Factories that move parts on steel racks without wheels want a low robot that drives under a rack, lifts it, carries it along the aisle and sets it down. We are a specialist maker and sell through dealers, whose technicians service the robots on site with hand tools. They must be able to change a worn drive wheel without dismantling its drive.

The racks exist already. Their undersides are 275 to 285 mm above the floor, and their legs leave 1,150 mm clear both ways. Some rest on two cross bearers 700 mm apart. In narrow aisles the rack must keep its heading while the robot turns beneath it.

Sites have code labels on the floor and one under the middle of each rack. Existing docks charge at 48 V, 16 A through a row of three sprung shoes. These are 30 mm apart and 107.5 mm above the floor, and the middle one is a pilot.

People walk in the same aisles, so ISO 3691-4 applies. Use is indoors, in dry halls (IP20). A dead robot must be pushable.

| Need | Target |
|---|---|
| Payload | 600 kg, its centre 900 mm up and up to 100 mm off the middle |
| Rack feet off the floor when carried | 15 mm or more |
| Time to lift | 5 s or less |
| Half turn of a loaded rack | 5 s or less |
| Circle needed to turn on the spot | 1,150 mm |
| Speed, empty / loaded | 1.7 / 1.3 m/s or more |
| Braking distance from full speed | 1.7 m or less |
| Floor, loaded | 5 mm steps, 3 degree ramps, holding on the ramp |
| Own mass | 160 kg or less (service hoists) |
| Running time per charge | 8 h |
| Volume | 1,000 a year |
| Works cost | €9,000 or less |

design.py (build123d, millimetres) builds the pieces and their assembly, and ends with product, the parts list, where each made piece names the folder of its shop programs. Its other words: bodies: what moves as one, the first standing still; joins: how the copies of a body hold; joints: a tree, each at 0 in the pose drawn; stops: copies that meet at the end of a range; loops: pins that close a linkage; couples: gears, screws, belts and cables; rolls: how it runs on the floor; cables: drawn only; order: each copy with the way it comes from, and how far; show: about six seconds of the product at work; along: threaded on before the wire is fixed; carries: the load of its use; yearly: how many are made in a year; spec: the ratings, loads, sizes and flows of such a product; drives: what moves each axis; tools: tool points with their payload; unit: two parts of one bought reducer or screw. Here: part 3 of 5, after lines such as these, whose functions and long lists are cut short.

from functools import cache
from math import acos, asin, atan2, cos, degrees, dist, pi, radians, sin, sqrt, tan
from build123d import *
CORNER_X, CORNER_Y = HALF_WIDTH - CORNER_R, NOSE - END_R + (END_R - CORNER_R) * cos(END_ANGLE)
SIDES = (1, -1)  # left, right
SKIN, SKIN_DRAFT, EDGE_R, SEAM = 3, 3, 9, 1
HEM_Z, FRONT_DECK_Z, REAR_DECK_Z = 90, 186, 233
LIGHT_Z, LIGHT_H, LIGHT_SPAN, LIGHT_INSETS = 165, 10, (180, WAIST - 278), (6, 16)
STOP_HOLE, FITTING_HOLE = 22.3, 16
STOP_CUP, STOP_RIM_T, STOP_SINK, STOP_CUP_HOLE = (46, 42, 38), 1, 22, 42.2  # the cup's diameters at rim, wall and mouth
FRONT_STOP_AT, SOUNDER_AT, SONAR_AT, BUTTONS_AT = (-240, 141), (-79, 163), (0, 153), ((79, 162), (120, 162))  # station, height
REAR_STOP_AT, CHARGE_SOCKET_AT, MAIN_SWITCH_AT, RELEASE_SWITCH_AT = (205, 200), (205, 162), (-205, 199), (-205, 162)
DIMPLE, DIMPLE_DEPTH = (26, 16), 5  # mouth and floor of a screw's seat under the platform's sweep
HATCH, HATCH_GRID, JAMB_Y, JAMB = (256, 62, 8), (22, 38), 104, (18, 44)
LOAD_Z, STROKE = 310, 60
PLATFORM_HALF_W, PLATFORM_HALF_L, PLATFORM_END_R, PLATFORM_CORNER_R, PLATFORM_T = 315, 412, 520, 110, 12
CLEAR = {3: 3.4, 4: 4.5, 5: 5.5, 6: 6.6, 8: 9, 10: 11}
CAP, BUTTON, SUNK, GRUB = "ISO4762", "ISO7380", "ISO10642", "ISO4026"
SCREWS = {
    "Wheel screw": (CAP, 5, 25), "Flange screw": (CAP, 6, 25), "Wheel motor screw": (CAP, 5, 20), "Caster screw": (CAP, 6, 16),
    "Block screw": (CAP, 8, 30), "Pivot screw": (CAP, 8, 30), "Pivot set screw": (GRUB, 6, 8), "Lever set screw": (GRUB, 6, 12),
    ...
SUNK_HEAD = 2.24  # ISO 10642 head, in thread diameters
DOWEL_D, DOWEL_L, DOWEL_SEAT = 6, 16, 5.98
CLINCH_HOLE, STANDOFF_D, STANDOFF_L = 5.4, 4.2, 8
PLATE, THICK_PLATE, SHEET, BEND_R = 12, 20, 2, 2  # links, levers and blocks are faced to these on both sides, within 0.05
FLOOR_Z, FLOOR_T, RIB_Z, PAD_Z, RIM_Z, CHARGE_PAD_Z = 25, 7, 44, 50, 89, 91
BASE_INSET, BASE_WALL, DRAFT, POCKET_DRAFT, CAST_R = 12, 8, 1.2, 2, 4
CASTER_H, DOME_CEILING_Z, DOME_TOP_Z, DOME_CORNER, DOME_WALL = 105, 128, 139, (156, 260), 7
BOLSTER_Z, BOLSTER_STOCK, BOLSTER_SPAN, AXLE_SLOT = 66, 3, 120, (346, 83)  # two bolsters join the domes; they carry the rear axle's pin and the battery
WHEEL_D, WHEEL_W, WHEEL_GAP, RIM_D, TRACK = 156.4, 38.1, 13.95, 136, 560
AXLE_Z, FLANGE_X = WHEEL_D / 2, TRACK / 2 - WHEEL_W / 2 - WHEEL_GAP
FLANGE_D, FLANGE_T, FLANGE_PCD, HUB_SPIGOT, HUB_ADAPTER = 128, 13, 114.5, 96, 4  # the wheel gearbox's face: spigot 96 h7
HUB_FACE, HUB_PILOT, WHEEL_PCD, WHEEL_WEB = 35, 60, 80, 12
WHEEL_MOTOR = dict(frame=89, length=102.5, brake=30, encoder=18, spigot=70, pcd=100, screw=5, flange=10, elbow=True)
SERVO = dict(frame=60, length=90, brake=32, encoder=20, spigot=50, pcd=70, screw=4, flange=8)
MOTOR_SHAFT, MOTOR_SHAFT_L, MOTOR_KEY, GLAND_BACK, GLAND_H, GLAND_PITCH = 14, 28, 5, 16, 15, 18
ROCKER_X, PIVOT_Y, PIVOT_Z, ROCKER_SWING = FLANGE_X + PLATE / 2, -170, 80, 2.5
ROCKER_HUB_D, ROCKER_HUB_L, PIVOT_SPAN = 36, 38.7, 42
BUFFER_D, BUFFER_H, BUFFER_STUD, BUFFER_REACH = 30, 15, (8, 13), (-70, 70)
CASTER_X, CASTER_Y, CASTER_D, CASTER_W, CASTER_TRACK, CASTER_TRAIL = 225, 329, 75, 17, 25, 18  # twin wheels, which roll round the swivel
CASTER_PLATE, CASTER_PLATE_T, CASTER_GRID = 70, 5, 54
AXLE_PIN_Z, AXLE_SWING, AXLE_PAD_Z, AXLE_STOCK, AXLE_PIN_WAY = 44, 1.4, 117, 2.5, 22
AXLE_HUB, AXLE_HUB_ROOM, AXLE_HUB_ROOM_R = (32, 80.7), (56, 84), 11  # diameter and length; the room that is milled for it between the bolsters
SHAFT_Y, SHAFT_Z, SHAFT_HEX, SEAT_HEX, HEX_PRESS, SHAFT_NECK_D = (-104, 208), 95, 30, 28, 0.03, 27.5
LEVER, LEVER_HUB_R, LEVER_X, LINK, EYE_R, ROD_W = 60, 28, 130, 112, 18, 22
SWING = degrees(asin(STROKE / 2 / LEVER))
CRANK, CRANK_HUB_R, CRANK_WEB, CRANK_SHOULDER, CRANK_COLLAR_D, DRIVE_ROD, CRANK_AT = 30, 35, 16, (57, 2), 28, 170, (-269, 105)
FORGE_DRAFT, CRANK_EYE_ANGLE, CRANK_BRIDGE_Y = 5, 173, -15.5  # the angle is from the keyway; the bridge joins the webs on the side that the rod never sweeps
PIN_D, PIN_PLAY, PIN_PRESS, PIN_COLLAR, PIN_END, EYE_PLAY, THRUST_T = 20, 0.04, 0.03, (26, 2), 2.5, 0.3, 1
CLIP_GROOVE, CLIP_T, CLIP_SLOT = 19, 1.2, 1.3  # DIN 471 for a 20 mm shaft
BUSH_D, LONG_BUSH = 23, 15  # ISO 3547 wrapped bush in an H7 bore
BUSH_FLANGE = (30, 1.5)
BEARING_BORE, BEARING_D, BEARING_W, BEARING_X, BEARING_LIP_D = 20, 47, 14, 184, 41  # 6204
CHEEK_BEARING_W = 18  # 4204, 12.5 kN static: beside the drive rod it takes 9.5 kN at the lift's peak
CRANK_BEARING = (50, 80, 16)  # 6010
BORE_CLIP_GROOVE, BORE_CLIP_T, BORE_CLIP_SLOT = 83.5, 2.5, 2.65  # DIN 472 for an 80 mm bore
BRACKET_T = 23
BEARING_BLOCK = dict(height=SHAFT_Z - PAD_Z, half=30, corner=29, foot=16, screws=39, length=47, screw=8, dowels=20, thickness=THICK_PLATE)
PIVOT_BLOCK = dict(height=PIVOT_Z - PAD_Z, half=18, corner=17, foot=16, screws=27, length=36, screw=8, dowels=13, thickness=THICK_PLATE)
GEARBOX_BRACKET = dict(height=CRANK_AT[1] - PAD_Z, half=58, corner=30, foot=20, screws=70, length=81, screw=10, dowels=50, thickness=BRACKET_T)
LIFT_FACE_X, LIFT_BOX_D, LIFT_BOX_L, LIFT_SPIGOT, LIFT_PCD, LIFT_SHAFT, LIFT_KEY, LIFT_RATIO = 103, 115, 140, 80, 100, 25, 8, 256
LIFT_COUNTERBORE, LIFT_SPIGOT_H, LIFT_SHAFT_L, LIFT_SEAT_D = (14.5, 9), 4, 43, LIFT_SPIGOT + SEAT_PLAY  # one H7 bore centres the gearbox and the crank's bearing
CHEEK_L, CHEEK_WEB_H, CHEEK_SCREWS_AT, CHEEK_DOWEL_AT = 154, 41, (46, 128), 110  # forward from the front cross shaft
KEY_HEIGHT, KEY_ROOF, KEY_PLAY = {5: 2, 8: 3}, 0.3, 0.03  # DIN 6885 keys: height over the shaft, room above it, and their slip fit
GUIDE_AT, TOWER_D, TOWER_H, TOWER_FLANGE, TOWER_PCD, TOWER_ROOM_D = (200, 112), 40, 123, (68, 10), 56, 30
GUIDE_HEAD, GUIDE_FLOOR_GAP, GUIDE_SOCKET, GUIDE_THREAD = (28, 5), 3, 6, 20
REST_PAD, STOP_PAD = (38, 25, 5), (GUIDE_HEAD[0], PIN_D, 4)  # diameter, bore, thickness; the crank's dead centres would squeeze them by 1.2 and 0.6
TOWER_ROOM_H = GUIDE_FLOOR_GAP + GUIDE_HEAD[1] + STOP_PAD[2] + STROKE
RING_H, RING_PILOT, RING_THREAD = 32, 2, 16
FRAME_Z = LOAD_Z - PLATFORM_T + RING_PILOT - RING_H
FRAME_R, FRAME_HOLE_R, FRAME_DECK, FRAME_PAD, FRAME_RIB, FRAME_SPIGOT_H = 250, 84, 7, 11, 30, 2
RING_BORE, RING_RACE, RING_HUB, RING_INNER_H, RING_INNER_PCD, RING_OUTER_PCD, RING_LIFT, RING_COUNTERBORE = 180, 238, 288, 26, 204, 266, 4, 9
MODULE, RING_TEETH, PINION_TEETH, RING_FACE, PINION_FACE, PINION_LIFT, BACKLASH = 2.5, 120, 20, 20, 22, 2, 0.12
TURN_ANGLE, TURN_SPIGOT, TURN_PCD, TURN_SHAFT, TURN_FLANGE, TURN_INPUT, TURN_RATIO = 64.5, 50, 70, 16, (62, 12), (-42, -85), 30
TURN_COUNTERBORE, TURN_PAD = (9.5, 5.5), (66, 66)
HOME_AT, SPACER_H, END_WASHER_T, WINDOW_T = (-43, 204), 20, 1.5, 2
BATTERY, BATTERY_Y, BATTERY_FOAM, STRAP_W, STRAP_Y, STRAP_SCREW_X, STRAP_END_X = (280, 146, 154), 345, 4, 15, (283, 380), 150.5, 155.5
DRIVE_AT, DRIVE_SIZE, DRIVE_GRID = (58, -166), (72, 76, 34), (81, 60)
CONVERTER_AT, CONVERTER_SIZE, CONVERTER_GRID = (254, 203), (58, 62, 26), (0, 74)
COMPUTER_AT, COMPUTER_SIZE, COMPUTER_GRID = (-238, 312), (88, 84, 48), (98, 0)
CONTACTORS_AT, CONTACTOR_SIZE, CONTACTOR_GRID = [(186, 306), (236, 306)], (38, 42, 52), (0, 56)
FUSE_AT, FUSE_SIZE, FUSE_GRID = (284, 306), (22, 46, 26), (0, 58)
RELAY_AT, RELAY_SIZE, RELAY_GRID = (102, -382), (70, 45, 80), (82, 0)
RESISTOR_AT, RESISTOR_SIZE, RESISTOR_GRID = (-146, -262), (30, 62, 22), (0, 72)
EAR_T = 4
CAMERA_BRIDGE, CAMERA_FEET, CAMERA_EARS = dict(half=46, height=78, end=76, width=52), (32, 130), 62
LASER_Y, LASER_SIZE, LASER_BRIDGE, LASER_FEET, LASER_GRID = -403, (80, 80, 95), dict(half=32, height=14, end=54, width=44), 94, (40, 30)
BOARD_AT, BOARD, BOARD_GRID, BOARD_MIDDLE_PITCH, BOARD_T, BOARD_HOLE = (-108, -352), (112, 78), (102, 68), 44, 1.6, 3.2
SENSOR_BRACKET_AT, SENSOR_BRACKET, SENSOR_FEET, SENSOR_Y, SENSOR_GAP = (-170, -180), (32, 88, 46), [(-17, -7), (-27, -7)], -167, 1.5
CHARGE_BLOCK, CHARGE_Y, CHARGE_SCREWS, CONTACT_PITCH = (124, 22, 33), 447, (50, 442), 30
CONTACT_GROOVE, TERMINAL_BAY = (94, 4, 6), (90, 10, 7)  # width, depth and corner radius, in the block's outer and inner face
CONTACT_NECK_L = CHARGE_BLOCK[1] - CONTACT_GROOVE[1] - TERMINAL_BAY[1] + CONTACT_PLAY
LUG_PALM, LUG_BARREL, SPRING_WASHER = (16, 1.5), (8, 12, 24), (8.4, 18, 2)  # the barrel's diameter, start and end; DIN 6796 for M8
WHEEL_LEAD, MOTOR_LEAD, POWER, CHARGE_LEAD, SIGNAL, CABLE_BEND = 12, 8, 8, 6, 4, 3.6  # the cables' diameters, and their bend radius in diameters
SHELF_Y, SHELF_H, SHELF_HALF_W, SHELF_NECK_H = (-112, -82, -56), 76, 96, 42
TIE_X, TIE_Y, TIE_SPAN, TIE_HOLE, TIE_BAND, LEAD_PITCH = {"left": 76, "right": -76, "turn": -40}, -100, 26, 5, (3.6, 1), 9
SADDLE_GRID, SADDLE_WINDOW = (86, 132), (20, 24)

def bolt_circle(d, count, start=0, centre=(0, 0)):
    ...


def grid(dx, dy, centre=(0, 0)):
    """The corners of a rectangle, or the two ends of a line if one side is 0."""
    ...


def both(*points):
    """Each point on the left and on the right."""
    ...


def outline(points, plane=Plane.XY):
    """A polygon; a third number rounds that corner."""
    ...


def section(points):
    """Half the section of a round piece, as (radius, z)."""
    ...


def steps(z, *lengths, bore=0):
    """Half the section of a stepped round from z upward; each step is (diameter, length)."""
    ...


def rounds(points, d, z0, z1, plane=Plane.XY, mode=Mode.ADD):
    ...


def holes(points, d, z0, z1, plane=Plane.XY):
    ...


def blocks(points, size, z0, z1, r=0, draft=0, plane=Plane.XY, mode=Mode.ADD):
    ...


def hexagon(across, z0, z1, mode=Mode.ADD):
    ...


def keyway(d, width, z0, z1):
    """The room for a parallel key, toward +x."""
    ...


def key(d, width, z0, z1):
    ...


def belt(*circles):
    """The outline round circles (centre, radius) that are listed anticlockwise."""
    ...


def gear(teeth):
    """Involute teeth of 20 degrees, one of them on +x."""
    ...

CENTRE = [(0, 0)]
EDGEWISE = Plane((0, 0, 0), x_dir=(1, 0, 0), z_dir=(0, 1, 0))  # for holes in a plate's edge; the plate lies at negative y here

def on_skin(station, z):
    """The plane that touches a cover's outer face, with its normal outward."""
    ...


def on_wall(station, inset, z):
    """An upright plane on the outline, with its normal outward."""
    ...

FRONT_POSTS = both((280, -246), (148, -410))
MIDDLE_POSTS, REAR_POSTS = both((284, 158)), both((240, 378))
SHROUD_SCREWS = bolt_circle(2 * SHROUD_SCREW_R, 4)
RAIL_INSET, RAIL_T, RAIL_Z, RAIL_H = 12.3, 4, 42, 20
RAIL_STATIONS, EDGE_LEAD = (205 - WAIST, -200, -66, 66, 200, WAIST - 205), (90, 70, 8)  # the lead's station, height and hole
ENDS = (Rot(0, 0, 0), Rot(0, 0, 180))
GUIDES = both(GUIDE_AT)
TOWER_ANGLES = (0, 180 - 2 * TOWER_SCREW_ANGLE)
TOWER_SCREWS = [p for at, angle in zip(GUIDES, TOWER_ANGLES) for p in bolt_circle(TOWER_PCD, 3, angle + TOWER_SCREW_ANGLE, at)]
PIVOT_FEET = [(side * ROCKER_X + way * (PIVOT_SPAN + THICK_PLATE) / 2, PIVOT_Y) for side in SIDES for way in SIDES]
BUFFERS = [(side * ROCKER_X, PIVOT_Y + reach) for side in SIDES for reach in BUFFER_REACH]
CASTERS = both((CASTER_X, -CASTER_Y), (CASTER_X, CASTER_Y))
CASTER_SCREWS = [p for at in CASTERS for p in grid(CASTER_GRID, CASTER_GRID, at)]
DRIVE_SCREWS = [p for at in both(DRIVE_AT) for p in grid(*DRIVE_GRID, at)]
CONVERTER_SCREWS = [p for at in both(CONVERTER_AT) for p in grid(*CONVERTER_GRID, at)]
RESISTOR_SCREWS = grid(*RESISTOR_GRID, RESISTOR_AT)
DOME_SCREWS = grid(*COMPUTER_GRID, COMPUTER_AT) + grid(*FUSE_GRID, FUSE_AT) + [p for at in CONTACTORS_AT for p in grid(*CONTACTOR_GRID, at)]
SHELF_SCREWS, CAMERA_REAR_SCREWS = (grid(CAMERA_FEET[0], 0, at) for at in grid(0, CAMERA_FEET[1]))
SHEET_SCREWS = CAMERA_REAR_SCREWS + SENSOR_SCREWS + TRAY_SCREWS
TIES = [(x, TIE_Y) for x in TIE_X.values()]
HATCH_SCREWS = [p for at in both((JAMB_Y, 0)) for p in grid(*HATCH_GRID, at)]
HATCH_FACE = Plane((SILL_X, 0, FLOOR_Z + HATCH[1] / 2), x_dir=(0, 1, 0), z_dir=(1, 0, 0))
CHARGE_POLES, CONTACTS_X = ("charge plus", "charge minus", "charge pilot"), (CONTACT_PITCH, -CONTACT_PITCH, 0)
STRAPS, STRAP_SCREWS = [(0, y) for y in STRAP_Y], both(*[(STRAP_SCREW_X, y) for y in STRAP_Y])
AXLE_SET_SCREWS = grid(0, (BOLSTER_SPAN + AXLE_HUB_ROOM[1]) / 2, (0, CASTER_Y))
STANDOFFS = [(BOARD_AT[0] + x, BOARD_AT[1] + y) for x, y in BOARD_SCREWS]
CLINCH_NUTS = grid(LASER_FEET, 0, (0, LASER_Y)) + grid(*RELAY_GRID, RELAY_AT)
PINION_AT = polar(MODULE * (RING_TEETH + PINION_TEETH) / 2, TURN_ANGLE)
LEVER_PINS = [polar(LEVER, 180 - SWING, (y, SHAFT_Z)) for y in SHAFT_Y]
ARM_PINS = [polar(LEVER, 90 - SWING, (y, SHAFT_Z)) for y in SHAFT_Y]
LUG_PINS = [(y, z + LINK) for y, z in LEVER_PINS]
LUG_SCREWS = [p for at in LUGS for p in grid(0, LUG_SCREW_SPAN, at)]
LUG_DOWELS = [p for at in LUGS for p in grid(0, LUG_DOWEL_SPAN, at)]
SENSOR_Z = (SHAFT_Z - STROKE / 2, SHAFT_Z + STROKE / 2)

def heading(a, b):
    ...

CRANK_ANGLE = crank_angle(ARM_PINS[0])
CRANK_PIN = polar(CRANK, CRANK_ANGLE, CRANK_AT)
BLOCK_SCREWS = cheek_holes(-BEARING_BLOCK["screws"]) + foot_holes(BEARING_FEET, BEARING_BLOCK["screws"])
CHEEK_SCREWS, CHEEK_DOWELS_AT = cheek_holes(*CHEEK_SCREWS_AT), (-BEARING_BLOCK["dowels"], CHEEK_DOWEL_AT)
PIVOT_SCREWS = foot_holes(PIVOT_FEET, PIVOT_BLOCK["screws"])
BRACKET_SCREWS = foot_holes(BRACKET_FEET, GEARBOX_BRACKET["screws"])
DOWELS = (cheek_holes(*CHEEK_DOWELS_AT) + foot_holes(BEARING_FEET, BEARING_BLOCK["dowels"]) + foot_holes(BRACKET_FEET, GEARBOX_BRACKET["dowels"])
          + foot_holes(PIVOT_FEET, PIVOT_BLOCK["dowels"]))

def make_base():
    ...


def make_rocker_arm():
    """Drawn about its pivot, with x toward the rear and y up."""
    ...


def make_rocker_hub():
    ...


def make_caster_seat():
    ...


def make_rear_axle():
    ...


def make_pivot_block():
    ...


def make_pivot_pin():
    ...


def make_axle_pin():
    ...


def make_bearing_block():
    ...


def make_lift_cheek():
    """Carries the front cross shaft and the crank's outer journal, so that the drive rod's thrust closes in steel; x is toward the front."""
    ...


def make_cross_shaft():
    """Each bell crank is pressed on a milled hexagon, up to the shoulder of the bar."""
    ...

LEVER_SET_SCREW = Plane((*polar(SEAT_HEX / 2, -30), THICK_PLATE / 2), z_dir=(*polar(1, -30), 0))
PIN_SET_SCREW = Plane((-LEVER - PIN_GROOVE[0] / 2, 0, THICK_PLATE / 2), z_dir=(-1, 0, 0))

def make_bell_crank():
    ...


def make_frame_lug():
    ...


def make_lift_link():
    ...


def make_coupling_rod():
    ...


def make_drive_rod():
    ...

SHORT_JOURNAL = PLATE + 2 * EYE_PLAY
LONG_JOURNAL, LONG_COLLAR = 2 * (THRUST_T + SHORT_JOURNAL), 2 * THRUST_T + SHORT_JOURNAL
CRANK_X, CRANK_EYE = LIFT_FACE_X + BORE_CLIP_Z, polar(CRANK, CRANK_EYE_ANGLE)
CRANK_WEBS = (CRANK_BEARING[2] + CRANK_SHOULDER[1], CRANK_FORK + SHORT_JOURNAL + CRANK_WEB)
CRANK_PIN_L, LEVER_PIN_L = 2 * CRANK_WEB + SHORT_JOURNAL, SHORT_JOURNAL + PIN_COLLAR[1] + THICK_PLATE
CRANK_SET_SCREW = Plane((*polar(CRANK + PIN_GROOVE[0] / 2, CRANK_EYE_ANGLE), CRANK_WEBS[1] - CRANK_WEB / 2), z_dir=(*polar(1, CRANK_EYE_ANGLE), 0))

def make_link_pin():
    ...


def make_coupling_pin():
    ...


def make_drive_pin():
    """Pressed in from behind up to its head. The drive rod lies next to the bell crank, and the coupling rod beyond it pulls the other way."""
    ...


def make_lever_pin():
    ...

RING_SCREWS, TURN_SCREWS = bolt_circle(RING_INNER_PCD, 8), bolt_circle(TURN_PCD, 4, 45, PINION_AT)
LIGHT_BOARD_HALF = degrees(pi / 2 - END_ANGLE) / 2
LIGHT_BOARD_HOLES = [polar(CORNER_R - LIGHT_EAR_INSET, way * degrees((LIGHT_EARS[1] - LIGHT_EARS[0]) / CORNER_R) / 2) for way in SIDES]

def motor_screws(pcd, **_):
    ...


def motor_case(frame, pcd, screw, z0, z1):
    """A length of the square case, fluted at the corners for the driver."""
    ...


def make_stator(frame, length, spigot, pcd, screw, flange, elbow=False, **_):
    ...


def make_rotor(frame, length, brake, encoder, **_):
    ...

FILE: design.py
def make_brake(frame, length, brake, pcd, screw, **_):
    with BuildPart() as part:
        motor_case(frame - 1, pcd, screw, -length - brake, -length)
        revolve(steps(-length - brake, (10, brake - 8.2), (0.6 * frame + 2, 4.4), (MOTOR_SHAFT + 3, 3.8)), Axis.Z, mode=Mode.SUBTRACT)
    return part.part


def make_encoder(frame, length, brake, encoder, **_):
    with BuildPart() as part:
        rounds(CENTRE, 0.85 * frame, -length - brake - encoder, -length - brake)
        fillet(part.edges().sort_by(Axis.Z)[0], 3)
        holes(CENTRE, 34, -length - brake - encoder / 2 - 1, -length - brake)
    return part.part


SUN_HUB_D, SUN_D = 24, 10


def motor_seat(motor, z):
    """A gearbox's input face, which looks down: spigot bore, room for the sun shaft and four threads."""
    revolve(steps(z, (motor["spigot"], 3.2), (MOTOR_SHAFT + 6, 0.7), (SUN_HUB_D + 0.06, MOTOR_SHAFT_L - 1.8), (SUN_D + 2, 3)), Axis.Z, mode=Mode.SUBTRACT)
    holes(motor_screws(**motor), motor["screw"], z, z + 13)


def make_sun(length):
    """A gearbox's input shaft, about the motor's face: keyed hub and sun gear."""
    with BuildPart() as part:
        revolve(steps(4, (SUN_HUB_D, MOTOR_SHAFT_L - 2), (SUN_D, length)), Axis.Z)
        holes(CENTRE, MOTOR_SHAFT, 4, MOTOR_SHAFT_L)
        keyway(MOTOR_SHAFT, MOTOR_KEY, 4, MOTOR_SHAFT_L)
    return part.part


def planets(ring_d, z0, z1):
    rounds(bolt_circle((ring_d + SUN_D) / 2, 3), (ring_d - SUN_D) / 2 - 0.6, z0, z1)


def make_wheel_gearbox():
    back = -FLANGE_T - HUB_ADAPTER
    with BuildPart() as part:
        revolve(steps(-FLANGE_T, (FLANGE_D, FLANGE_T), (HUB_SPIGOT - 0.03, 13), (HUB_SPIGOT - 3, 6)), Axis.Z)
        blocks(CENTRE, (WHEEL_MOTOR["frame"],) * 2, back, -FLANGE_T, 4)
        rounds(CENTRE, 70, 19, 31)
        rounds(CENTRE, 73, 23, 27)  # the output bearing's race
        holes(CENTRE, 62, 15, 31)
        holes(bolt_circle(FLANGE_PCD, 4), 6.5, -FLANGE_T, 0)
        motor_seat(WHEEL_MOTOR, back)
    return part.part


def make_wheel_carrier():
    with BuildPart() as part:
        revolve(steps(19.5, (HUB_SPIGOT - 3, HUB_FACE - 19.5), (HUB_PILOT - 0.04, 15)), Axis.Z)
        chamfer(part.edges().sort_by(Axis.Z)[-1], 1)
        revolve(steps(19.5, (70.1, 3.4), (73.1, 4.2), (70.1, 4.4)), Axis.Z, mode=Mode.SUBTRACT)
        planets(62, 16, 31.5)
        holes(bolt_circle(WHEEL_PCD, 8), 5, 19.5, HUB_FACE)
    return part.part


def make_wheel_rim():
    with BuildPart() as part:
        revolve(steps(WHEEL_GAP, (RIM_D, WHEEL_W), bore=HUB_PILOT), Axis.Z)
        holes(CENTRE, RIM_D - 16, WHEEL_GAP, HUB_FACE)
        holes(CENTRE, RIM_D - 16, HUB_FACE + WHEEL_WEB, WHEEL_GAP + WHEEL_W)
        holes(bolt_circle(WHEEL_PCD, 8), CLEAR[5], HUB_FACE, HUB_FACE + WHEEL_WEB)
        holes(bolt_circle(103, 8, 22.5), 13, HUB_FACE, HUB_FACE + WHEEL_WEB)
    return part.part


def make_tyre():
    with BuildPart() as part:
        rounds(CENTRE, WHEEL_D, WHEEL_GAP, WHEEL_GAP + WHEEL_W)
        fillet(part.edges().filter_by(GeomType.CIRCLE), 4)
        holes(CENTRE, RIM_D, WHEEL_GAP, WHEEL_GAP + WHEEL_W)
    return part.part


def make_caster_plate():
    under = CASTER_H - CASTER_PLATE_T
    with BuildPart() as part:
        blocks(CENTRE, (CASTER_PLATE, CASTER_PLATE), under, CASTER_H, 8)
        revolve(steps(under - 18, (24, 3), (16, 9), (52, 6)), Axis.Z)
        holes(grid(CASTER_GRID, CASTER_GRID), CLEAR[6], under, CASTER_H)
    return part.part

def make_caster_fork():
    """One leg between the two wheels."""
    crown, axle, leg, half = CASTER_H - CASTER_PLATE_T - 15, (CASTER_TRAIL, CASTER_D / 2), CASTER_TRACK - CASTER_W - 0.4, (CASTER_TRACK + CASTER_W) / 2
    with BuildPart() as part:
        revolve(steps(crown + 0.05, (56, 8.9), bore=16.1), Axis.Z)
        extrude(outline([(-24, crown + 2), (axle[0] - 10, axle[1] - 12, 8), (axle[0] + 14, axle[1] - 12, 8), (26, crown + 2)], Plane.YZ), leg / 2, both=True)
        holes(CENTRE, 25, crown - 3.5, crown + 0.05)
        holes(CENTRE, 16.1, crown, crown + 2)
        rounds([axle], 12, -half, half, Plane.YZ)
        for x in (-half, half - 1.8):
            rounds([axle], 18, x, x + 1.8, Plane.YZ)
    return part.part


def make_caster_wheel():
    with BuildPart() as part:
        Cylinder(CASTER_D / 2, CASTER_W)
        fillet(part.edges().filter_by(GeomType.CIRCLE), 3)
        revolve(steps(-CASTER_W / 2, (20, 2), (12.1, CASTER_W - 4), (20, 2)), Axis.Z, mode=Mode.SUBTRACT)
    return part.part


def make_lift_gearbox():
    """Its output face is at z = 0."""
    with BuildPart() as part:
        revolve(steps(25 - LIFT_BOX_L, (LIFT_BOX_D, LIFT_BOX_L - 25), (LIFT_SPIGOT - 0.03, LIFT_SPIGOT_H)), Axis.Z)
        chamfer(part.edges().sort_by(Axis.Z)[-1], 0.8)
        blocks(CENTRE, (66, 66), -LIFT_BOX_L, 25 - LIFT_BOX_L, 4)
        revolve(steps(32 - LIFT_BOX_L, (88, LIFT_BOX_L - 62), (35.06, 33), (71, 1)), Axis.Z, mode=Mode.SUBTRACT)
        holes(bolt_circle(LIFT_PCD, 4, 45), 8, -18, 0)
        motor_seat(SERVO, -LIFT_BOX_L)
    return part.part


def make_lift_carrier():
    with BuildPart() as part:
        revolve(steps(-38, (84, 7.9), (35, LIFT_SPIGOT_H + 30.1), (LIFT_SHAFT - KEY_PLAY, LIFT_SHAFT_L)), Axis.Z)
        chamfer(part.edges().sort_by(Axis.Z)[-1], 1)
        key(LIFT_SHAFT, LIFT_KEY, LIFT_SPIGOT_H + 1, LIFT_SPIGOT_H + LIFT_SHAFT_L - 2)
        planets(88, 34 - LIFT_BOX_L, -38)
    return part.part


TURN_MOTOR_FACE = Plane((TURN_INPUT[0], 0, TURN_INPUT[1]), x_dir=(0, 0, 1), z_dir=(1, 0, 0))


def make_turn_gearbox():
    """Its output face is at z = 0; the motor lies toward -x."""
    x, z = TURN_INPUT
    with BuildPart() as bevel_box:
        blocks(CENTRE, (SERVO["frame"],) * 2, 0, 30 - x, 4)
        motor_seat(SERVO, 0)
    with BuildPart() as part:
        add(TURN_MOTOR_FACE * bevel_box.part)
        revolve(steps(z + 30, (59.5, -z - 30), (TURN_SPIGOT - 0.03, 3)), Axis.Z)
        chamfer(part.edges().sort_by(Axis.Z)[-1], 0.5)
        blocks(CENTRE, (TURN_FLANGE[0],) * 2, -TURN_FLANGE[1], 0, 4)
        revolve(steps(z - 10, (21, 40), (44, -z - 45), (22.06, 18)), Axis.Z, mode=Mode.SUBTRACT)
        holes(bolt_circle(TURN_PCD, 4, 45), 5, -10, 0)
    return part.part


def make_turn_carrier():
    shoulder, z = FRAME_PAD + PINION_LIFT, TURN_INPUT[1]
    with BuildPart() as part:
        revolve(steps(z + 5.5, (19, 6), (SUN_D - 1, -z - 33.5), (42, 6.9), (22, shoulder + 15.1), (TURN_SHAFT - KEY_PLAY, PINION_FACE - 0.3)), Axis.Z)
        chamfer(part.edges().sort_by(Axis.Z)[-1], 0.5)
        key(TURN_SHAFT, MOTOR_KEY, shoulder + 1, shoulder + PINION_FACE - 2)
        planets(44, z + 32, -22)
        holes(CENTRE, 5, shoulder + PINION_FACE - 14, shoulder + PINION_FACE)
    return part.part


def make_slewing_inner():
    with BuildPart() as part:
        revolve(steps(0, (RING_RACE - 1, RING_INNER_H), bore=RING_BORE), Axis.Z)
        revolve(section(bolt_circle(12, 4, 0, (RING_RACE / 2, 15))), Axis.Z)
        holes(RING_SCREWS, CLEAR[8], 0, RING_INNER_H)
        holes(RING_SCREWS, 14.5, RING_INNER_H - RING_COUNTERBORE, RING_INNER_H)
    return part.part


def make_slewing_gear():
    with BuildPart() as part:
        extrude(Pos(0, 0, RING_LIFT) * gear(RING_TEETH), RING_FACE, dir=(0, 0, 1))
        rounds(CENTRE, RING_HUB, RING_LIFT, RING_H)
        holes(CENTRE, RING_RACE + 1, 0, RING_H)
        revolve(section(bolt_circle(12.14, 4, 0, (RING_RACE / 2, 15))), Axis.Z, mode=Mode.SUBTRACT)
        holes(bolt_circle(RING_OUTER_PCD, 8, 22.5), 8, RING_H - 19, RING_H)
    return part.part


# Bought electrics. Each socket is (its mouth, the way that the cable leaves), about the unit's foot.

X, Y, Z = (1, 0, 0), (0, 1, 0), (0, 0, 1)
NX, NY, NZ = (-1, 0, 0), (0, -1, 0), (0, 0, -1)
DRIVE_LINKS = {"plus": 18, "minus": 6, "bus": -6, "torque off": -18}
RELAY_ROWS = (("contactor a", "contactor b"), ("rear edge", "rear stop"), ("left speed", "right speed"), ("low sensor", "torque off"), ("high sensor",))
SOCKETS = {
    "Battery": {"plus": ((146, 7, 133), X), "minus": ((38, -79, 20), NY), "left aux": ((146, -7, 112), X), "right aux": ((-146, -42, 139), NX),
                "enable": ((146, 19, 129), X), "reserve": ((146, 19, 92), X), "data": ((-146, -45, 107), NX), "hand charge": ((-146, 17, 92), NX)}
               | {name: ((x, 79, 120), NZ) for name, x in zip(CHARGE_POLES, CONTACTS_X)},
    "Servo drive": {"power a": ((18, 16, 40), Z), "signal a": ((18, -16, 40), Z), "power b": ((-18, 16, 40), Z), "signal b": ((-18, -16, 40), Z),
                    "minus": ((-20, 44, 12), Y), "plus": ((-9, 44, 12), Y), "release": ((-20, 44, 23), Y), "logic in": ((-9, 44, 23), Y),
                    "resistor": ((-29, -44, 27), NY), "control": ((-24, -44, 14), NY), "logic out": ((-12, -44, 14), NY), "torque off": ((26, -44, 14), NY),
                    "speed a": ((13, -44, 14), NY), "speed b": ((1, -44, 14), NY)}
                   | {f"{name} link {end}": ((x, y, 26), way) for name, y in DRIVE_LINKS.items() for end, x, way in (("in", 42, X), ("out", -42, NX))},
    "Braking resistor": {"lead": ((21, 0, 16), X)},
    "Converter": {"in": ((0, 16, 32), Z), "out": ((0, -16, 32), Z)},
    "Computer": {"supply": ((-30, -48, 30), NY), "can": ((-12, -48, 30), NY), "laser": ((3, -48, 30), NY), "down": ((18, -48, 30), NY), "up": ((33, -48, 30), NY),
                 "battery": ((50, -12, 36), X)},
    "Contactor": {"rear": ((0, 15, 54), Z), "front": ((0, -15, 54), Z), "coil and mirror contact": ((11, 0, 54), Z)},
    "Fuse": {"in": ((0, 14, 32), Z), "out": ((0, -18, 32), Z)},
    "Safety relay": {name: ((x, 28.5, 6 + 11 * row), Y) for row, names in enumerate(RELAY_ROWS) for name, x in zip(names, (-17, -28))}
                    | {name: ((x, y, 86), Z) for name, x, y in (("board", -24, 0), ("front stop", -10, 0), ("laser", 4, 0), ("field select", 18, 0), ("reset", -28, -14))}
                    | {"front edge": ((-16, -28.5, 18), NY)},
    "Camera": {"data": ((-28, 0, 16), NX)},
    "Laser": {"data": ((-25, 46, 10), Y), "field": ((0, 46, 24), Y), "field select": ((14, 46, 24), Y)},
}


def sockets(unit):
    for name, (mouth, way) in SOCKETS[unit].items():
        width = WHEEL_LEAD + 4 if name.startswith("power") else 10
        blocks(CENTRE, (width, width), -8, 0, 2, plane=Plane(mouth, z_dir=way))


def housing(size, screws, r=3):
    """A case on a foot plate with screw ears."""
    blocks(CENTRE, size[:2], 0, size[2], r)
    blocks(CENTRE, [max(pitch + 9, 16) for pitch in screws], 0, EAR_T, 3)
    holes(grid(*screws), CLEAR[4], 0, EAR_T)


def make_unit(name, size, screws, r=3):
    with BuildPart() as part:
        housing(size, screws, r)
        sockets(name)
    return part.part


ANTENNAS = grid(64, 0, (0, 22))


def make_computer():
    width, depth, height = COMPUTER_SIZE
    with BuildPart() as part:
        housing(COMPUTER_SIZE, COMPUTER_GRID)
        blocks([(x, 0) for x in range(-21, 22, 7)], (4, depth), height - 8, height, mode=Mode.SUBTRACT)
        rounds(ANTENNAS, 6.35, height, height + 8)  # SMA
        sockets("Computer")
    return part.part


def make_antenna():
    with BuildPart() as part:
        revolve(section([(0, 0), (5, 0), (5, 14), (4, 38, 2), (0, 38)]), Axis.Z)
        holes(CENTRE, 6.35, 0, 9.5)
    return part.part


def make_battery():
    with BuildPart() as part:
        blocks(CENTRE, BATTERY[:2], 0, BATTERY[2])
        fillet(part.edges(), 4)
        blocks([(0, BATTERY[1] / 2)], (76, 24), 123, 138, 2)  # the charge port
        sockets("Battery")
    return part.part


def make_battery_foam():
    with BuildPart() as part:
        blocks(CENTRE, (BATTERY[0] - 20, STRAP_W), 0, 1.5 * BATTERY_FOAM)  # squeezed by a third under the strap
    return part.part


def make_camera():
    with BuildPart() as part:
        blocks(CENTRE, (44, 44), 0, 30, 3)
        blocks(CENTRE, (20, CAMERA_EARS + 10), 0, 3, 3)
        holes(grid(0, CAMERA_EARS), CLEAR[4], 0, 3)
        revolve(steps(30, (52, 8), bore=26), Axis.Z)  # ring light
        rounds(CENTRE, 20, 30, 44)
        holes(CENTRE, 14, 42, 44)
        sockets("Camera")
    return part.part


def make_laser():
    """It scans 62 above its foot, in the middle of the open slot. It watches 160 degrees; beyond that the stop button stands in its plane."""
    with BuildPart() as part:
        blocks(CENTRE, LASER_SIZE[:2], 0, 48, 6)
        revolve(section([(0, 48), (30, 48), (34, 82), (35, 82), (35, LASER_SIZE[2], 3), (0, LASER_SIZE[2])]), Axis.Z)
        holes(grid(*LASER_GRID), 4, 0, 8)
        sockets("Laser")
    return part.part


SENSOR_L, FITTING_L, SONAR_L, STOP_L = 36, 26, 19, 40


def make_position_sensor():
    """Its sensing face is at z = 0."""
    with BuildPart() as part:
        revolve(steps(-SENSOR_L, (6, 4), (8, SENSOR_L - 4)), Axis.Z)
    return part.part


def make_fitting(kind, length=FITTING_L):
    """A 16 mm panel fitting: button, sounder or sonar."""
    with BuildPart() as part:
        revolve(steps(-length, (14, length - 14), (FITTING_HOLE, 14), (19, 2.5)), Axis.Z)
        chamfer(part.edges().sort_by(Axis.Z)[-1], 1)
        holes(CENTRE, 13, 1.5, 2.5)
        if kind == "button":
            rounds(CENTRE, 12, 1.5, 3.5)
        if kind == "sounder":
            holes(CENTRE + bolt_circle(8, 6), 2, -1, 1.5)
    return part.part


def make_stop_switch():
    with BuildPart() as part:
        revolve(steps(-STOP_L, (20, STOP_L - 14), (22, 14), (30, 4), (26, 7)), Axis.Z)
        holes(CENTRE, 14, 2, 11)
    return part.part


def make_stop_button():
    with BuildPart() as part:
        revolve(section([(0, 6), (7, 6), (7, 15), (16, 15), (16, 25, 4), (0, 27)]), Axis.Z)
    return part.part


def make_main_switch():
    with BuildPart() as part:
        revolve(steps(-STOP_L, (20, STOP_L - 14), (22, 14), (28, 3), (16, 2)), Axis.Z)
        blocks(CENTRE, (2, 8), -5, 5, mode=Mode.SUBTRACT)
    return part.part


def make_charge_socket():
    """Plus, minus and pilot as sunk sleeves, in a keyed mouth."""
    with BuildPart() as part:
        revolve(steps(-STOP_L, (20, STOP_L - 14), (22, 14), (28, 3)), Axis.Z)
        revolve(steps(-10, (18, 13), bore=15), Axis.Z, mode=Mode.SUBTRACT)
        holes(bolt_circle(8, 3, 30), 3, -10, 3)
        blocks([(0, 7)], (3, 3), -10, 3, mode=Mode.SUBTRACT)
    return part.part


# Standard parts

def make_screw(standard, d, length):
    head = {CAP: {3: 5.5, 4: 7, 5: 8.5, 6: 10, 8: 13, 10: 16}[d], BUTTON: 1.9 * d, SUNK: SUNK_HEAD * d, GRUB: d}[standard] / 2
    top = {CAP: d, BUTTON: 0.55 * d}.get(standard, 0)
    crown = {CAP: [(d / 2, 0), (head, 0), (head, 0.9 * d), (head - 0.1 * d, d)], BUTTON: [(d / 2, 0), (head, 0), (head, top, 0.45 * d)],
             SUNK: [(d / 2, d / 2 - head), (head, 0)], GRUB: [(head, 0)]}[standard]
    with BuildPart() as part:
        revolve(section([(0, -length), (0.4 * d, -length), (d / 2, 0.1 * d - length), *crown, (0, top)]), Axis.Z)
        hexagon({CAP: 0.8, GRUB: 0.5}.get(standard, 0.62) * d, top - 0.45 * d, top, Mode.SUBTRACT)
    return part.part


def make_nut(d, across, height):
    with BuildPart() as part:
        hexagon(across, 0, height)
        holes(CENTRE, d, 0, height)
    return part.part


def make_ring(bore, d, length):
    """A bush, washer, standoff or bearing ring."""
    with BuildPart() as part:
        revolve(steps(0, (d, length), bore=bore), Axis.Z)
    return part.part


def make_flanged_bush():
    with BuildPart() as part:
        revolve(steps(-BUSH_FLANGE[1], BUSH_FLANGE, (BUSH_D, LONG_BUSH), bore=PIN_D), Axis.Z)
    return part.part


def make_bearing_ring(bore, d, width, outer):
    inner_land, outer_land = (bore + share * (d - bore) for share in (0.32, 0.68))
    with BuildPart() as part:
        if outer:
            rounds(CENTRE, d, 0, width)
            revolve(steps(0, (outer_land, 0.3), (inner_land + 0.1, width - 0.6), (outer_land, 0.3)), Axis.Z, mode=Mode.SUBTRACT)
        else:
            revolve(steps(0, (inner_land, width), bore=bore), Axis.Z)
    return part.part


def make_circlip():
    with BuildPart() as part:
        rounds([(-0.5, 0)], CLIP_GROOVE + 4.4, 0, CLIP_T)
        rounds(grid(0, 6, (11.2, 0)), 4.4, 0, CLIP_T)
        holes(grid(0, 6, (11.2, 0)), 2, 0, CLIP_T)
        holes(CENTRE, CLIP_GROOVE, 0, CLIP_T)
        blocks([(11, 0)], (8, 2), 0, CLIP_T, mode=Mode.SUBTRACT)
    return part.part


def make_bore_clip():
    eyes = grid(0, 22, (34, 0))
    with BuildPart() as part:
        rounds(CENTRE, BORE_CLIP_GROOVE, 0, BORE_CLIP_T)
        holes([(1.5, 0)], BORE_CLIP_GROOVE - 11, 0, BORE_CLIP_T)
        rounds(eyes, 8, 0, BORE_CLIP_T)
        holes(eyes, 3, 0, BORE_CLIP_T)
        blocks([(38, 0)], (12, 15), 0, BORE_CLIP_T, mode=Mode.SUBTRACT)
    return part.part


def make_cable_lug():
    (palm, thickness), (barrel, start, end) = LUG_PALM, LUG_BARREL
    with BuildPart() as part:
        extrude(belt(((0, 0), palm / 2), ((0, start), barrel / 2)), thickness, dir=(0, 0, 1))
        rounds([(0, -barrel / 2 - 0.2)], barrel, start, end, EDGEWISE)
        holes([(0, -barrel / 2 - 0.2)], CHARGE_LEAD, end - 6, end, EDGEWISE)
        holes(CENTRE, SPRING_WASHER[0], 0, thickness)
    return part.part


def make_dowel():
    with BuildPart() as part:
        rounds(CENTRE, DOWEL_D, 0, DOWEL_L)
        chamfer(part.edges().filter_by(GeomType.CIRCLE), 0.6)
    return part.part


def make_clinch_nut():
    with BuildPart() as part:
        revolve(steps(-0.9, (CLINCH_HOLE, 0.9), (7.9, 2), bore=4), Axis.Z)
    return part.part


def make_buffer():
    with BuildPart() as part:
        revolve(steps(-BUFFER_STUD[1], BUFFER_STUD, (BUFFER_D, BUFFER_H)), Axis.Z)
    return part.part


def make_grommet():
    with BuildPart() as part:
        revolve(steps(-1.5, (EDGE_LEAD[2] + 3, 1.5), (EDGE_LEAD[2] + 0.3, 6), bore=SIGNAL + 0.5), Axis.Z)
    return part.part


def make_cable_saddle():
    width, height = SADDLE_WINDOW
    with BuildPart() as part:
        blocks(CENTRE, (width + 4, 20), 0, 2, 2)
        blocks([(0, height / 2 + 2)], (width + 4, height + 4), -3, 3, 4, plane=Plane.XZ)
        blocks([(0, height / 2 + 2)], SADDLE_WINDOW, -3, 3, 2, plane=Plane.XZ, mode=Mode.SUBTRACT)
        blocks(CENTRE, (1, 6), height, height + 4, mode=Mode.SUBTRACT)
    return part.part


def make_cable_tie(lead):
    """Drawn tight through the shelf, over a motor lead with a signal lead's room on each side."""
    heel = LEAD_PITCH + SIGNAL / 2
    bundle = [((LEAD_PITCH, SIGNAL / 2), SIGNAL / 2), ((0, lead / 2), lead / 2), ((-LEAD_PITCH, SIGNAL / 2), SIGNAL / 2), ((-heel, 0.3 - SHEET), 0), ((heel, 0.3 - SHEET), 0)]
    with BuildPart() as part:
        for more, mode in ((0.3 + TIE_BAND[1], Mode.ADD), (0.3, Mode.SUBTRACT)):
            extrude(Plane.XZ * belt(*[(at, r + more) for at, r in bundle]), TIE_BAND[0] / 2, both=True, mode=mode)
        blocks([(heel + 3, 0)], (4.5, 6), 0, 4)
    return part.part


def make_spacer():
    with BuildPart() as part:
        hexagon(8, 0, SPACER_H)
        rounds(CENTRE, 5, -8, 0)
        holes(CENTRE, 5, SPACER_H - 10, SPACER_H)
    return part.part


# Where each copy stands: left before right, front before rear

def across(x, at, angle=0, way=1):
    """At (y, z) on the plane x, with the piece's z along way times x, turned by angle about it."""
    return Plane((x, *at), x_dir=(0, way, 0), z_dir=(way, 0, 0)).location * Rot(0, 0, angle)


def level(points, z, turn=Rot(0, 0, 0)):
    return [Pos(x, y, z) * turn for x, y in points]


def within(places, inner):
    return [place * at for place in places for at in inner]


def panel_nut(place, sag):
    return place * Pos(0, 0, -SKIN - sag) * OVER


HERE, OVER, QUARTER = [Location()], Rot(180, 0, 0), Rot(0, 0, 90)
PIVOT, LEVER_OUT = (PIVOT_Y, PIVOT_Z), LEVER_X + THICK_PLATE
EYE_Z = PIN_COLLAR[1] + EYE_PLAY
DRIVE_EYE_Z, SECOND_EYE_Z = THRUST_T + EYE_PLAY, LONG_COLLAR + EYE_PLAY
TRAY_Z, BATTERY_Z, BRIDGE_Z, SHELF_Z = PAD_Z + SHEET, BOLSTER_Z + SHEET, PAD_Z + CAMERA_BRIDGE["height"], PAD_Z + SHELF_H + 2 * SHEET
LASER_Z, CONTACT_Z = TRAY_Z + LASER_BRIDGE["height"] + SHEET, CHARGE_PAD_Z + CHARGE_BLOCK[2] / 2

hubs = [across(side * FLANGE_X, (0, AXLE_Z), 0, side) for side in SIDES]
wheel_motors = within(hubs, [Pos(0, 0, -FLANGE_T - HUB_ADAPTER)])
pivot_blocks = [across(x - THICK_PLATE / 2, PIVOT) for x, y in PIVOT_FEET]
cheek_bearing, *bearings = [across(side * BEARING_X, (y, SHAFT_Z), 0, side) for y in SHAFT_Y for side in SIDES]
cheek, *bearing_blocks = [across(side * (BEARING_X + THICK_PLATE), (y, SHAFT_Z), 0, -side) for y in SHAFT_Y for side in SIDES]
bell_cranks = [across(x, (y, SHAFT_Z), -SWING) for y in SHAFT_Y for x in (LEVER_X, -LEVER_OUT)]
lever_eyes, lug_pins = ([across(side * LEVER_X, at, 0, -side) for at in pins for side in SIDES] for pins in (LEVER_PINS, LUG_PINS))
drive_pin, coupling_pin = [across(LEVER_OUT, at) for at in ARM_PINS]
link_pins = lug_pins + [across(-LEVER_OUT, at, 0, -1) for at in ARM_PINS]
links = within(lever_eyes, [Pos(0, 0, EYE_Z) * QUARTER])
coupling_rods = [across(x, ARM_PINS[0]) for x in (LEVER_OUT + SECOND_EYE_Z, -LEVER_OUT - EYE_Z - PLATE)]
drive_rod = across(LEVER_OUT + DRIVE_EYE_Z, CRANK_PIN, heading(CRANK_PIN, ARM_PINS[0]))
lift_box, crank = across(LIFT_FACE_X, CRANK_AT), across(CRANK_X, CRANK_AT, CRANK_ANGLE - CRANK_EYE_ANGLE)
turn_box = Pos(*PINION_AT, FRAME_Z - FRAME_PAD)
pinion = Pos(*PINION_AT, FRAME_Z + PINION_LIFT) * Rot(0, 0, TURN_ANGLE + 180)
servos = [lift_box * Pos(0, 0, -LIFT_BOX_L) * Rot(0, 0, -90), turn_box * TURN_MOTOR_FACE.location]
end_sensors = [across(-LEVER_OUT - SENSOR_GAP, (SENSOR_Y, z)) for z in SENSOR_Z]
stop_cups = [on_skin(*FRONT_STOP_AT).location, ENDS[1] * on_skin(*REAR_STOP_AT).location]
stops = within(stop_cups, [Pos(0, 0, -STOP_SINK)])
key_switches = [ENDS[1] * on_skin(*at).location for at in (MAIN_SWITCH_AT, RELEASE_SWITCH_AT)]
fittings = [on_skin(*at).location for at in (SOUNDER_AT, SONAR_AT, *BUTTONS_AT)]
light_boards = [Pos(side * CORNER_X, -CORNER_Y, LIGHT_Z - BOARD_T) * Rot(0, 0, side * (90 - LIGHT_BOARD_HALF) - 90) for side in SIDES]
hatches = within(ENDS, [HATCH_FACE.location])
contacts = [Pos(x, CHARGE_Y + CHARGE_BLOCK[1] / 2 - CONTACT_GROOVE[1], CONTACT_Z) * Rot(90, 0, 0) for x in CONTACTS_X]
charge_socket = ENDS[1] * on_skin(*CHARGE_SOCKET_AT).location
rear_axle = Pos(0, CASTER_Y, AXLE_PIN_Z) * Rot(90, 0, 0)

AT = {
    "Base": HERE,
    "Dowel": level(DOWELS, PAD_Z - DOWEL_L / 2),
    "Buffer": level(BUFFERS, PAD_Z),
    "Rocker arm": [across(side * ROCKER_X - PLATE / 2, PIVOT) for side in SIDES],
    "Rocker hub": [across(side * ROCKER_X - ROCKER_HUB_L / 2, PIVOT) for side in SIDES],
    "Caster seat": level(CASTERS[:2], CASTER_H),
    "Pivot bush": [across(side * ROCKER_X + way * ROCKER_HUB_L / 2, PIVOT, 0, -way) for side in SIDES for way in SIDES],
    "Pivot pin": [across(side * ROCKER_X - PIVOT_SPAN / 2 - THICK_PLATE, PIVOT) for side in SIDES],
    "Pivot block": pivot_blocks,
    "Pivot set screw": level(PIVOT_FEET, PIVOT_Z + (PIN_D - PIN_PLAY) / 2 + SCREWS["Pivot set screw"][2]),
    "Pivot screw": level(PIVOT_SCREWS, PAD_Z + PIVOT_BLOCK["foot"]),
    "Rear axle": [rear_axle],
    "Axle bush": [rear_axle * turn * Pos(0, 0, -AXLE_HUB[1] / 2) for turn in (*HERE, OVER)],
    "Axle pin": [rear_axle * Pos(0, 0, -BOLSTER_SPAN / 2)],
    "Axle set screw": level(AXLE_SET_SCREWS, AXLE_PIN_Z + (PIN_D - PIN_PLAY) / 2 + SCREWS["Axle set screw"][2]),
    **dict.fromkeys(("Wheel gearbox", "Wheel carrier", "Wheel rim", "Tyre"), hubs),
    **dict.fromkeys(("Wheel sun", "Wheel stator", "Wheel rotor", "Wheel brake", "Wheel encoder"), wheel_motors),
    "Flange screw": within(hubs, level(bolt_circle(FLANGE_PCD, 4), -FLANGE_T, OVER)),
    "Wheel screw": within(hubs, level(bolt_circle(WHEEL_PCD, 8), HUB_FACE + WHEEL_WEB)),
    "Wheel motor screw": within(wheel_motors, level(motor_screws(**WHEEL_MOTOR), -WHEEL_MOTOR["flange"], OVER)),
    **dict.fromkeys(("Caster plate", "Caster fork"), level(CASTERS, 0)),
    "Caster wheel": [across(x + way * CASTER_TRACK / 2, (y + CASTER_TRAIL, CASTER_D / 2)) for x, y in CASTERS for way in SIDES],
    "Caster screw": level(CASTER_SCREWS, CASTER_H - CASTER_PLATE_T, OVER),
    "Cross shaft": [across(0, (y, SHAFT_Z), -SWING) for y in SHAFT_Y],
    **dict.fromkeys(("Bearing inner", "Bearing outer"), bearings),
    "Bearing block": bearing_blocks,
    **dict.fromkeys(("Cheek bearing inner", "Cheek bearing outer"), [cheek_bearing]),
    "Lift cheek": [cheek],
    "Cheek screw": level(CHEEK_SCREWS, PAD_Z + CHEEK_WEB_H),
    "Block screw": level(BLOCK_SCREWS, PAD_Z + BEARING_BLOCK["foot"]),
    "Bell crank": bell_cranks,
    "Lever set screw": within(bell_cranks, [LEVER_SET_SCREW.offset(HEX_PRESS / 2 + SCREWS["Lever set screw"][2]).location]),
    "Link pin": link_pins,
    "Drive pin": [drive_pin],
    "Coupling pin": [coupling_pin],
    "Lever pin": within(lever_eyes, [Pos(0, 0, LEVER_PIN_L - THICK_PLATE) * OVER]),
    "Pin set screw": within(bell_cranks, [PIN_SET_SCREW.offset(SCREWS["Pin set screw"][2]).location]),
    "Link bush": [bush for rods, length in ((links, LINK), (coupling_rods, SHAFT_Y[1] - SHAFT_Y[0]), ([drive_rod], DRIVE_ROD)) for bush in within(rods, [Pos(0, 0), Pos(length, 0)])],
    "Thrust washer": [drive_pin, drive_pin * Pos(0, 0, THRUST_T + SHORT_JOURNAL)],
    "Circlip": within(link_pins, [Pos(0, 0, PIN_COLLAR[1] + SHORT_JOURNAL)]) + within([drive_pin, coupling_pin], [Pos(0, 0, LONG_JOURNAL)]),
    "Lift link": links,
    "Coupling rod": coupling_rods,
    "Drive rod": [drive_rod],
    "Frame lug": within(lug_pins, [Pos(0, 0, -THICK_PLATE)]),
    "Lug dowel": level(LUG_DOWELS, FRAME_Z - DOWEL_L),
    **dict.fromkeys(("Crank", "Crank bearing inner", "Crank bearing outer"), [crank]),
    "Bore circlip": [crank * Pos(0, 0, -BORE_CLIP_T)],
    "Crank bush": [across(BEARING_X, CRANK_AT)],
    "Crank pin": [crank * Pos(*CRANK_EYE, CRANK_WEBS[1]) * OVER],
    "Crank set screw": [crank * CRANK_SET_SCREW.offset(SCREWS["Crank set screw"][2]).location],
    **dict.fromkeys(("Gearbox bracket", "Lift gearbox"), [lift_box]),
    "Lift carrier": [lift_box * Rot(0, 0, CRANK_ANGLE - CRANK_EYE_ANGLE)],
    "Lift sun": servos[:1],
    "Lift gearbox screw": within([lift_box], level(bolt_circle(LIFT_PCD, 4, 45), BRACKET_T - LIFT_COUNTERBORE[1])),
    "Bracket screw": level(BRACKET_SCREWS, PAD_Z + GEARBOX_BRACKET["foot"]),
    **dict.fromkeys(("Servo stator", "Servo rotor", "Servo brake", "Servo encoder"), servos),
    "Servo screw": within(servos, level(motor_screws(**SERVO), -SERVO["flange"], OVER)),
    "Guide tower": [Pos(*at, PAD_Z) * Rot(0, 0, angle) for at, angle in zip(GUIDES, TOWER_ANGLES)],
    "Guide bush": within(level(GUIDES, PAD_Z), [Pos(0, 0, TOWER_ROOM_H + 0.5), Pos(0, 0, TOWER_H - LONG_BUSH - 0.5)]),
    "Rest pad": level(GUIDES, PAD_Z + TOWER_H) + level(CASTERS[2:], AXLE_PAD_Z),
    "Tower screw": level(TOWER_SCREWS, PAD_Z + TOWER_FLANGE[1]),
    "Guide rod": level(GUIDES, PAD_Z + GUIDE_FLOOR_GAP + STROKE),
    "Stop pad": level(GUIDES, PAD_Z + TOWER_ROOM_H - STOP_PAD[2]),
    "Guide screw": level(GUIDES, FRAME_Z),
    **dict.fromkeys(("Lift frame", "Slewing inner", "Slewing gear"), level(CENTRE, FRAME_Z)),
    "Camera window": level(CENTRE, FRAME_Z + FRAME_SPIGOT_H),

    "Lug screw": level(LUG_SCREWS, FRAME_Z),
    "Ring screw": level(RING_SCREWS, FRAME_Z + RING_INNER_H - RING_COUNTERBORE),
    "Turn gearbox": [turn_box],
    "Turn carrier": [turn_box * Rot(0, 0, TURN_ANGLE + 180)],
    "Turn input": servos[1:],
    "Turn gearbox screw": level(TURN_SCREWS, FRAME_Z - TURN_COUNTERBORE[1]),
    "Pinion": [pinion],
    "Pinion washer": [pinion * Pos(0, 0, PINION_FACE)],
    "Pinion screw": [pinion * Pos(0, 0, PINION_FACE + END_WASHER_T)],
    "Platform": level(CENTRE, LOAD_Z - PLATFORM_T),
    "Platform screw": level(bolt_circle(RING_OUTER_PCD, 8, 22.5), LOAD_Z),
    "Home pin": level([HOME_AT], LOAD_Z - PLATFORM_T - DOWEL_L / 2),
    "Spacer": level(SHROUD_SCREWS, FRAME_Z),
    "Shroud": level(CENTRE, FRAME_Z + SPACER_H + SKIN),
    "Shroud screw": level(SHROUD_SCREWS, FRAME_Z + SPACER_H + SKIN),
    "Sensor bracket": level([SENSOR_BRACKET_AT], PAD_Z),
    "Position sensor": end_sensors + level([HOME_AT], LOAD_Z - PLATFORM_T - DOWEL_L / 2 - SENSOR_GAP),
    "Sensor nut": [across(SENSOR_BRACKET_AT[0] + (way - 1) * SHEET / 2, (SENSOR_Y, z), 0, way) for z in SENSOR_Z for way in SIDES] + level([HOME_AT], FRAME_Z),
    "Camera bracket": level(CENTRE, PAD_Z, QUARTER),
    "Camera": [Pos(0, 0, BRIDGE_Z + SHEET) * ENDS[1], Pos(0, 0, BRIDGE_Z) * Rot(0, 180, 0)],
    "Camera screw": level(grid(0, CAMERA_EARS), BRIDGE_Z + SHEET + 3),
    "Camera nut": level(grid(0, CAMERA_EARS), BRIDGE_Z - 3, OVER),
    "Cable shelf": level(CENTRE, TRAY_Z, QUARTER),
    "Cable tie": level(TIES[:2], SHELF_Z),
    "Turn cable tie": level(TIES[2:], SHELF_Z),
    "Cable saddle": level(grid(*SADDLE_GRID), RIB_Z),
    "Grommet": within(ENDS, [on_wall(EDGE_LEAD[0], BASE_INSET + BASE_WALL - 0.4, EDGE_LEAD[1]).location]),
    "Servo drive": level(both(DRIVE_AT), PAD_Z),
    "Braking resistor": level([RESISTOR_AT], PAD_Z),
    "Converter": level(both(CONVERTER_AT), PAD_Z),
    "Computer": level([COMPUTER_AT], DOME_TOP_Z),
    "Antenna": within(level([COMPUTER_AT], DOME_TOP_Z), level(ANTENNAS, COMPUTER_SIZE[2])),
    "Contactor": level(CONTACTORS_AT, DOME_TOP_Z),
    "Fuse": level([FUSE_AT], DOME_TOP_Z),
    "Unit screw": level(RESISTOR_SCREWS + DRIVE_SCREWS + CONVERTER_SCREWS, PAD_Z + EAR_T) + level(DOME_SCREWS, DOME_TOP_Z + EAR_T),
    "Electronics tray": level(CENTRE, PAD_Z),
    "Sheet screw": level(SHEET_SCREWS, TRAY_Z) + level(SHELF_SCREWS, TRAY_Z + SHEET),
    "Clinch nut": level(CLINCH_NUTS, PAD_Z, OVER),
    "Standoff": level(STANDOFFS, PAD_Z),
    "IO board": level([BOARD_AT], PAD_Z + STANDOFF_L),
    "Board screw": level(STANDOFFS, PAD_Z + STANDOFF_L + BOARD_T),
    "Safety relay": level([RELAY_AT], TRAY_Z),
    "Laser bracket": [Pos(0, LASER_Y, TRAY_Z)],
    "Laser": [Pos(0, LASER_Y, LASER_Z)],
    "Laser screw": level(grid(*LASER_GRID, (0, LASER_Y)), LASER_Z - SHEET, OVER),
    "Tray screw": level(CLINCH_NUTS[:2], TRAY_Z + SHEET) + level(CLINCH_NUTS[2:], TRAY_Z + EAR_T),
    "Battery tray": [Pos(0, BATTERY_Y, BOLSTER_Z) * QUARTER],
    "Battery": [Pos(0, BATTERY_Y, BATTERY_Z)],
    "Battery strap": level(STRAPS, BATTERY_Z),
    "Battery foam": level(STRAPS, BATTERY_Z + BATTERY[2] + BATTERY_FOAM, OVER),
    "Strap screw": level(STRAP_SCREWS, BATTERY_Z + SHEET),
    "Charge block": [Pos(0, CHARGE_Y, CHARGE_PAD_Z)],
    "Charge contact": contacts,
    "Cable lug": within(contacts, [Pos(0, 0, CONTACT_NECK_L)]),
    "Contact washer": within(contacts, [Pos(0, 0, CONTACT_NECK_L + LUG_PALM[1])]),
    "Contact nut": within(contacts, [Pos(0, 0, CONTACT_NECK_L + LUG_PALM[1] + SPRING_WASHER[2])]),
    "Charge screw": level(both(CHARGE_SCREWS), CHARGE_PAD_Z + CHARGE_BLOCK[2]),
    "Bumper rail": within(ENDS, [Pos(0, 0, RAIL_Z + RAIL_H / 2)]),
    "Rail screw": within(ENDS, [on_wall(station, RAIL_INSET - RAIL_T, RAIL_Z + RAIL_H / 2).location for station in RAIL_STATIONS]),
    "Safety edge": ENDS,
    "Wheel hatch": hatches,
    "Hatch screw": within(hatches, level(HATCH_SCREWS, HATCH[2])),
    "Front post": level(FRONT_POSTS, PAD_Z),
    "Middle post": level(MIDDLE_POSTS, PAD_Z),
    "Rear post": level(REAR_POSTS, DOME_TOP_Z),
    **dict.fromkeys(("Front cover", "Front band", "Scan baffle", "Left panel", "Right panel"), HERE),
    "Rear cover": ENDS[1:],
    "Cover screw": level(FRONT_POSTS, FRONT_DECK_Z) + level(MIDDLE_POSTS, REAR_DECK_Z - DIMPLE_DEPTH) + level(REAR_POSTS, REAR_DECK_Z),
    "Light guide": [Pos(0, 0, LIGHT_Z), Pos(0, 0, LIGHT_Z + LIGHT_H) * Rot(0, 180, 0)],
    "Light board": light_boards,
    "Light screw": within(light_boards, level(LIGHT_BOARD_HOLES, 0, OVER)),
    "Stop cup": stop_cups,
    **dict.fromkeys(("Stop switch", "Stop button"), stops),
    "Main switch": key_switches[:1],
    "Release switch": key_switches[1:],
    "Charge socket": [charge_socket],
    "Switch nut": [panel_nut(at, 0) for at in stops] + [panel_nut(at, 0.2) for at in (*key_switches, charge_socket)],
    "Sounder": fittings[:1],
    "Sonar": fittings[1:2],
    "Push button": fittings[2:],
    "Fitting nut": [panel_nut(at, 0.1) for at in fittings],
}


def fitted(name, piece=None):
    """All copies of a piece in their places; a screw is found by its name."""
    piece = make_screw(*SCREWS[name]) if piece is None else piece
    return [place * piece for place in AT[name]]


if __name__ == "__main__":
    assembly = Compound(children=[
        *fitted("Base", make_base()),  # Base
        *fitted("Dowel", make_dowel()),  # Dowel
        *fitted("Buffer", make_buffer()),  # Buffer
        *fitted("Rocker arm", make_rocker_arm()),  # Rocker arm
        *fitted("Rocker hub", make_rocker_hub()),  # Rocker hub
        *fitted("Caster seat", make_caster_seat()),  # Caster seat
        *fitted("Pivot bush", make_flanged_bush()),  # Pivot bush
        *fitted("Pivot pin", make_pivot_pin()),  # Pivot pin
        *fitted("Pivot block", make_pivot_block()),  # Pivot block
        *fitted("Pivot set screw"),  # Pivot set screw
        *fitted("Pivot screw"),  # Pivot screw
        *fitted("Rear axle", make_rear_axle()),  # Rear axle
        *fitted("Axle bush", make_flanged_bush()),  # Axle bush
        *fitted("Axle pin", make_axle_pin()),  # Axle pin
        *fitted("Axle set screw"),  # Axle set screw
        *fitted("Wheel gearbox", make_wheel_gearbox()),  # Wheel gearbox
        *fitted("Wheel carrier", make_wheel_carrier()),  # Wheel carrier
        *fitted("Wheel rim", make_wheel_rim()),  # Wheel rim
        *fitted("Tyre", make_tyre()),  # Tyre
        *fitted("Wheel sun", make_sun(17)),  # Wheel sun
        *fitted("Wheel stator", make_stator(**WHEEL_MOTOR)),  # Wheel stator
        *fitted("Wheel rotor", make_rotor(**WHEEL_MOTOR)),  # Wheel rotor
        *fitted("Wheel brake", make_brake(**WHEEL_MOTOR)),  # Wheel brake
        *fitted("Wheel encoder", make_encoder(**WHEEL_MOTOR)),  # Wheel encoder
        *fitted("Flange screw"),  # Flange screw
        *fitted("Wheel screw"),  # Wheel screw
        *fitted("Wheel motor screw"),  # Wheel motor screw
        *fitted("Caster plate", make_caster_plate()),  # Caster plate
        *fitted("Caster fork", make_caster_fork()),  # Caster fork
        *fitted("Caster wheel", make_caster_wheel()),  # Caster wheel
        *fitted("Caster screw"),  # Caster screw
        *fitted("Cross shaft", make_cross_shaft()),  # Cross shaft
        *fitted("Bearing inner", make_bearing_ring(BEARING_BORE, BEARING_D, BEARING_W, outer=False)),  # Bearing inner
        *fitted("Bearing outer", make_bearing_ring(BEARING_BORE, BEARING_D, BEARING_W, outer=True)),  # Bearing outer
        *fitted("Cheek bearing inner", make_bearing_ring(BEARING_BORE, BEARING_D, CHEEK_BEARING_W, outer=False)),  # Cheek bearing inner
        *fitted("Cheek bearing outer", make_bearing_ring(BEARING_BORE, BEARING_D, CHEEK_BEARING_W, outer=True)),  # Cheek bearing outer
        *fitted("Crank bearing inner", make_bearing_ring(*CRANK_BEARING, outer=False)),  # Crank bearing inner
        *fitted("Crank bearing outer", make_bearing_ring(*CRANK_BEARING, outer=True)),  # Crank bearing outer
        *fitted("Bearing block", make_bearing_block()),  # Bearing block
        *fitted("Block screw"),  # Block screw
        *fitted("Lift cheek", make_lift_cheek()),  # Lift cheek
        *fitted("Cheek screw"),  # Cheek screw
        *fitted("Bell crank", make_bell_crank()),  # Bell crank
        *fitted("Lever set screw"),  # Lever set screw
        *fitted("Link pin", make_link_pin()),  # Link pin
        *fitted("Drive pin", make_drive_pin()),  # Drive pin
        *fitted("Coupling pin", make_coupling_pin()),  # Coupling pin
        *fitted("Lever pin", make_lever_pin()),  # Lever pin
        *fitted("Pin set screw"),  # Pin set screw
        *fitted("Link bush", make_ring(PIN_D, BUSH_D, PLATE)),  # Link bush
        *fitted("Thrust washer", make_ring(PIN_D + 0.1, 28, THRUST_T)),  # Thrust washer
        *fitted("Circlip", make_circlip()),  # Circlip
        *fitted("Lift link", make_lift_link()),  # Lift link
        *fitted("Coupling rod", make_coupling_rod()),  # Coupling rod
        *fitted("Drive rod", make_drive_rod()),  # Drive rod
        *fitted("Frame lug", make_frame_lug()),  # Frame lug
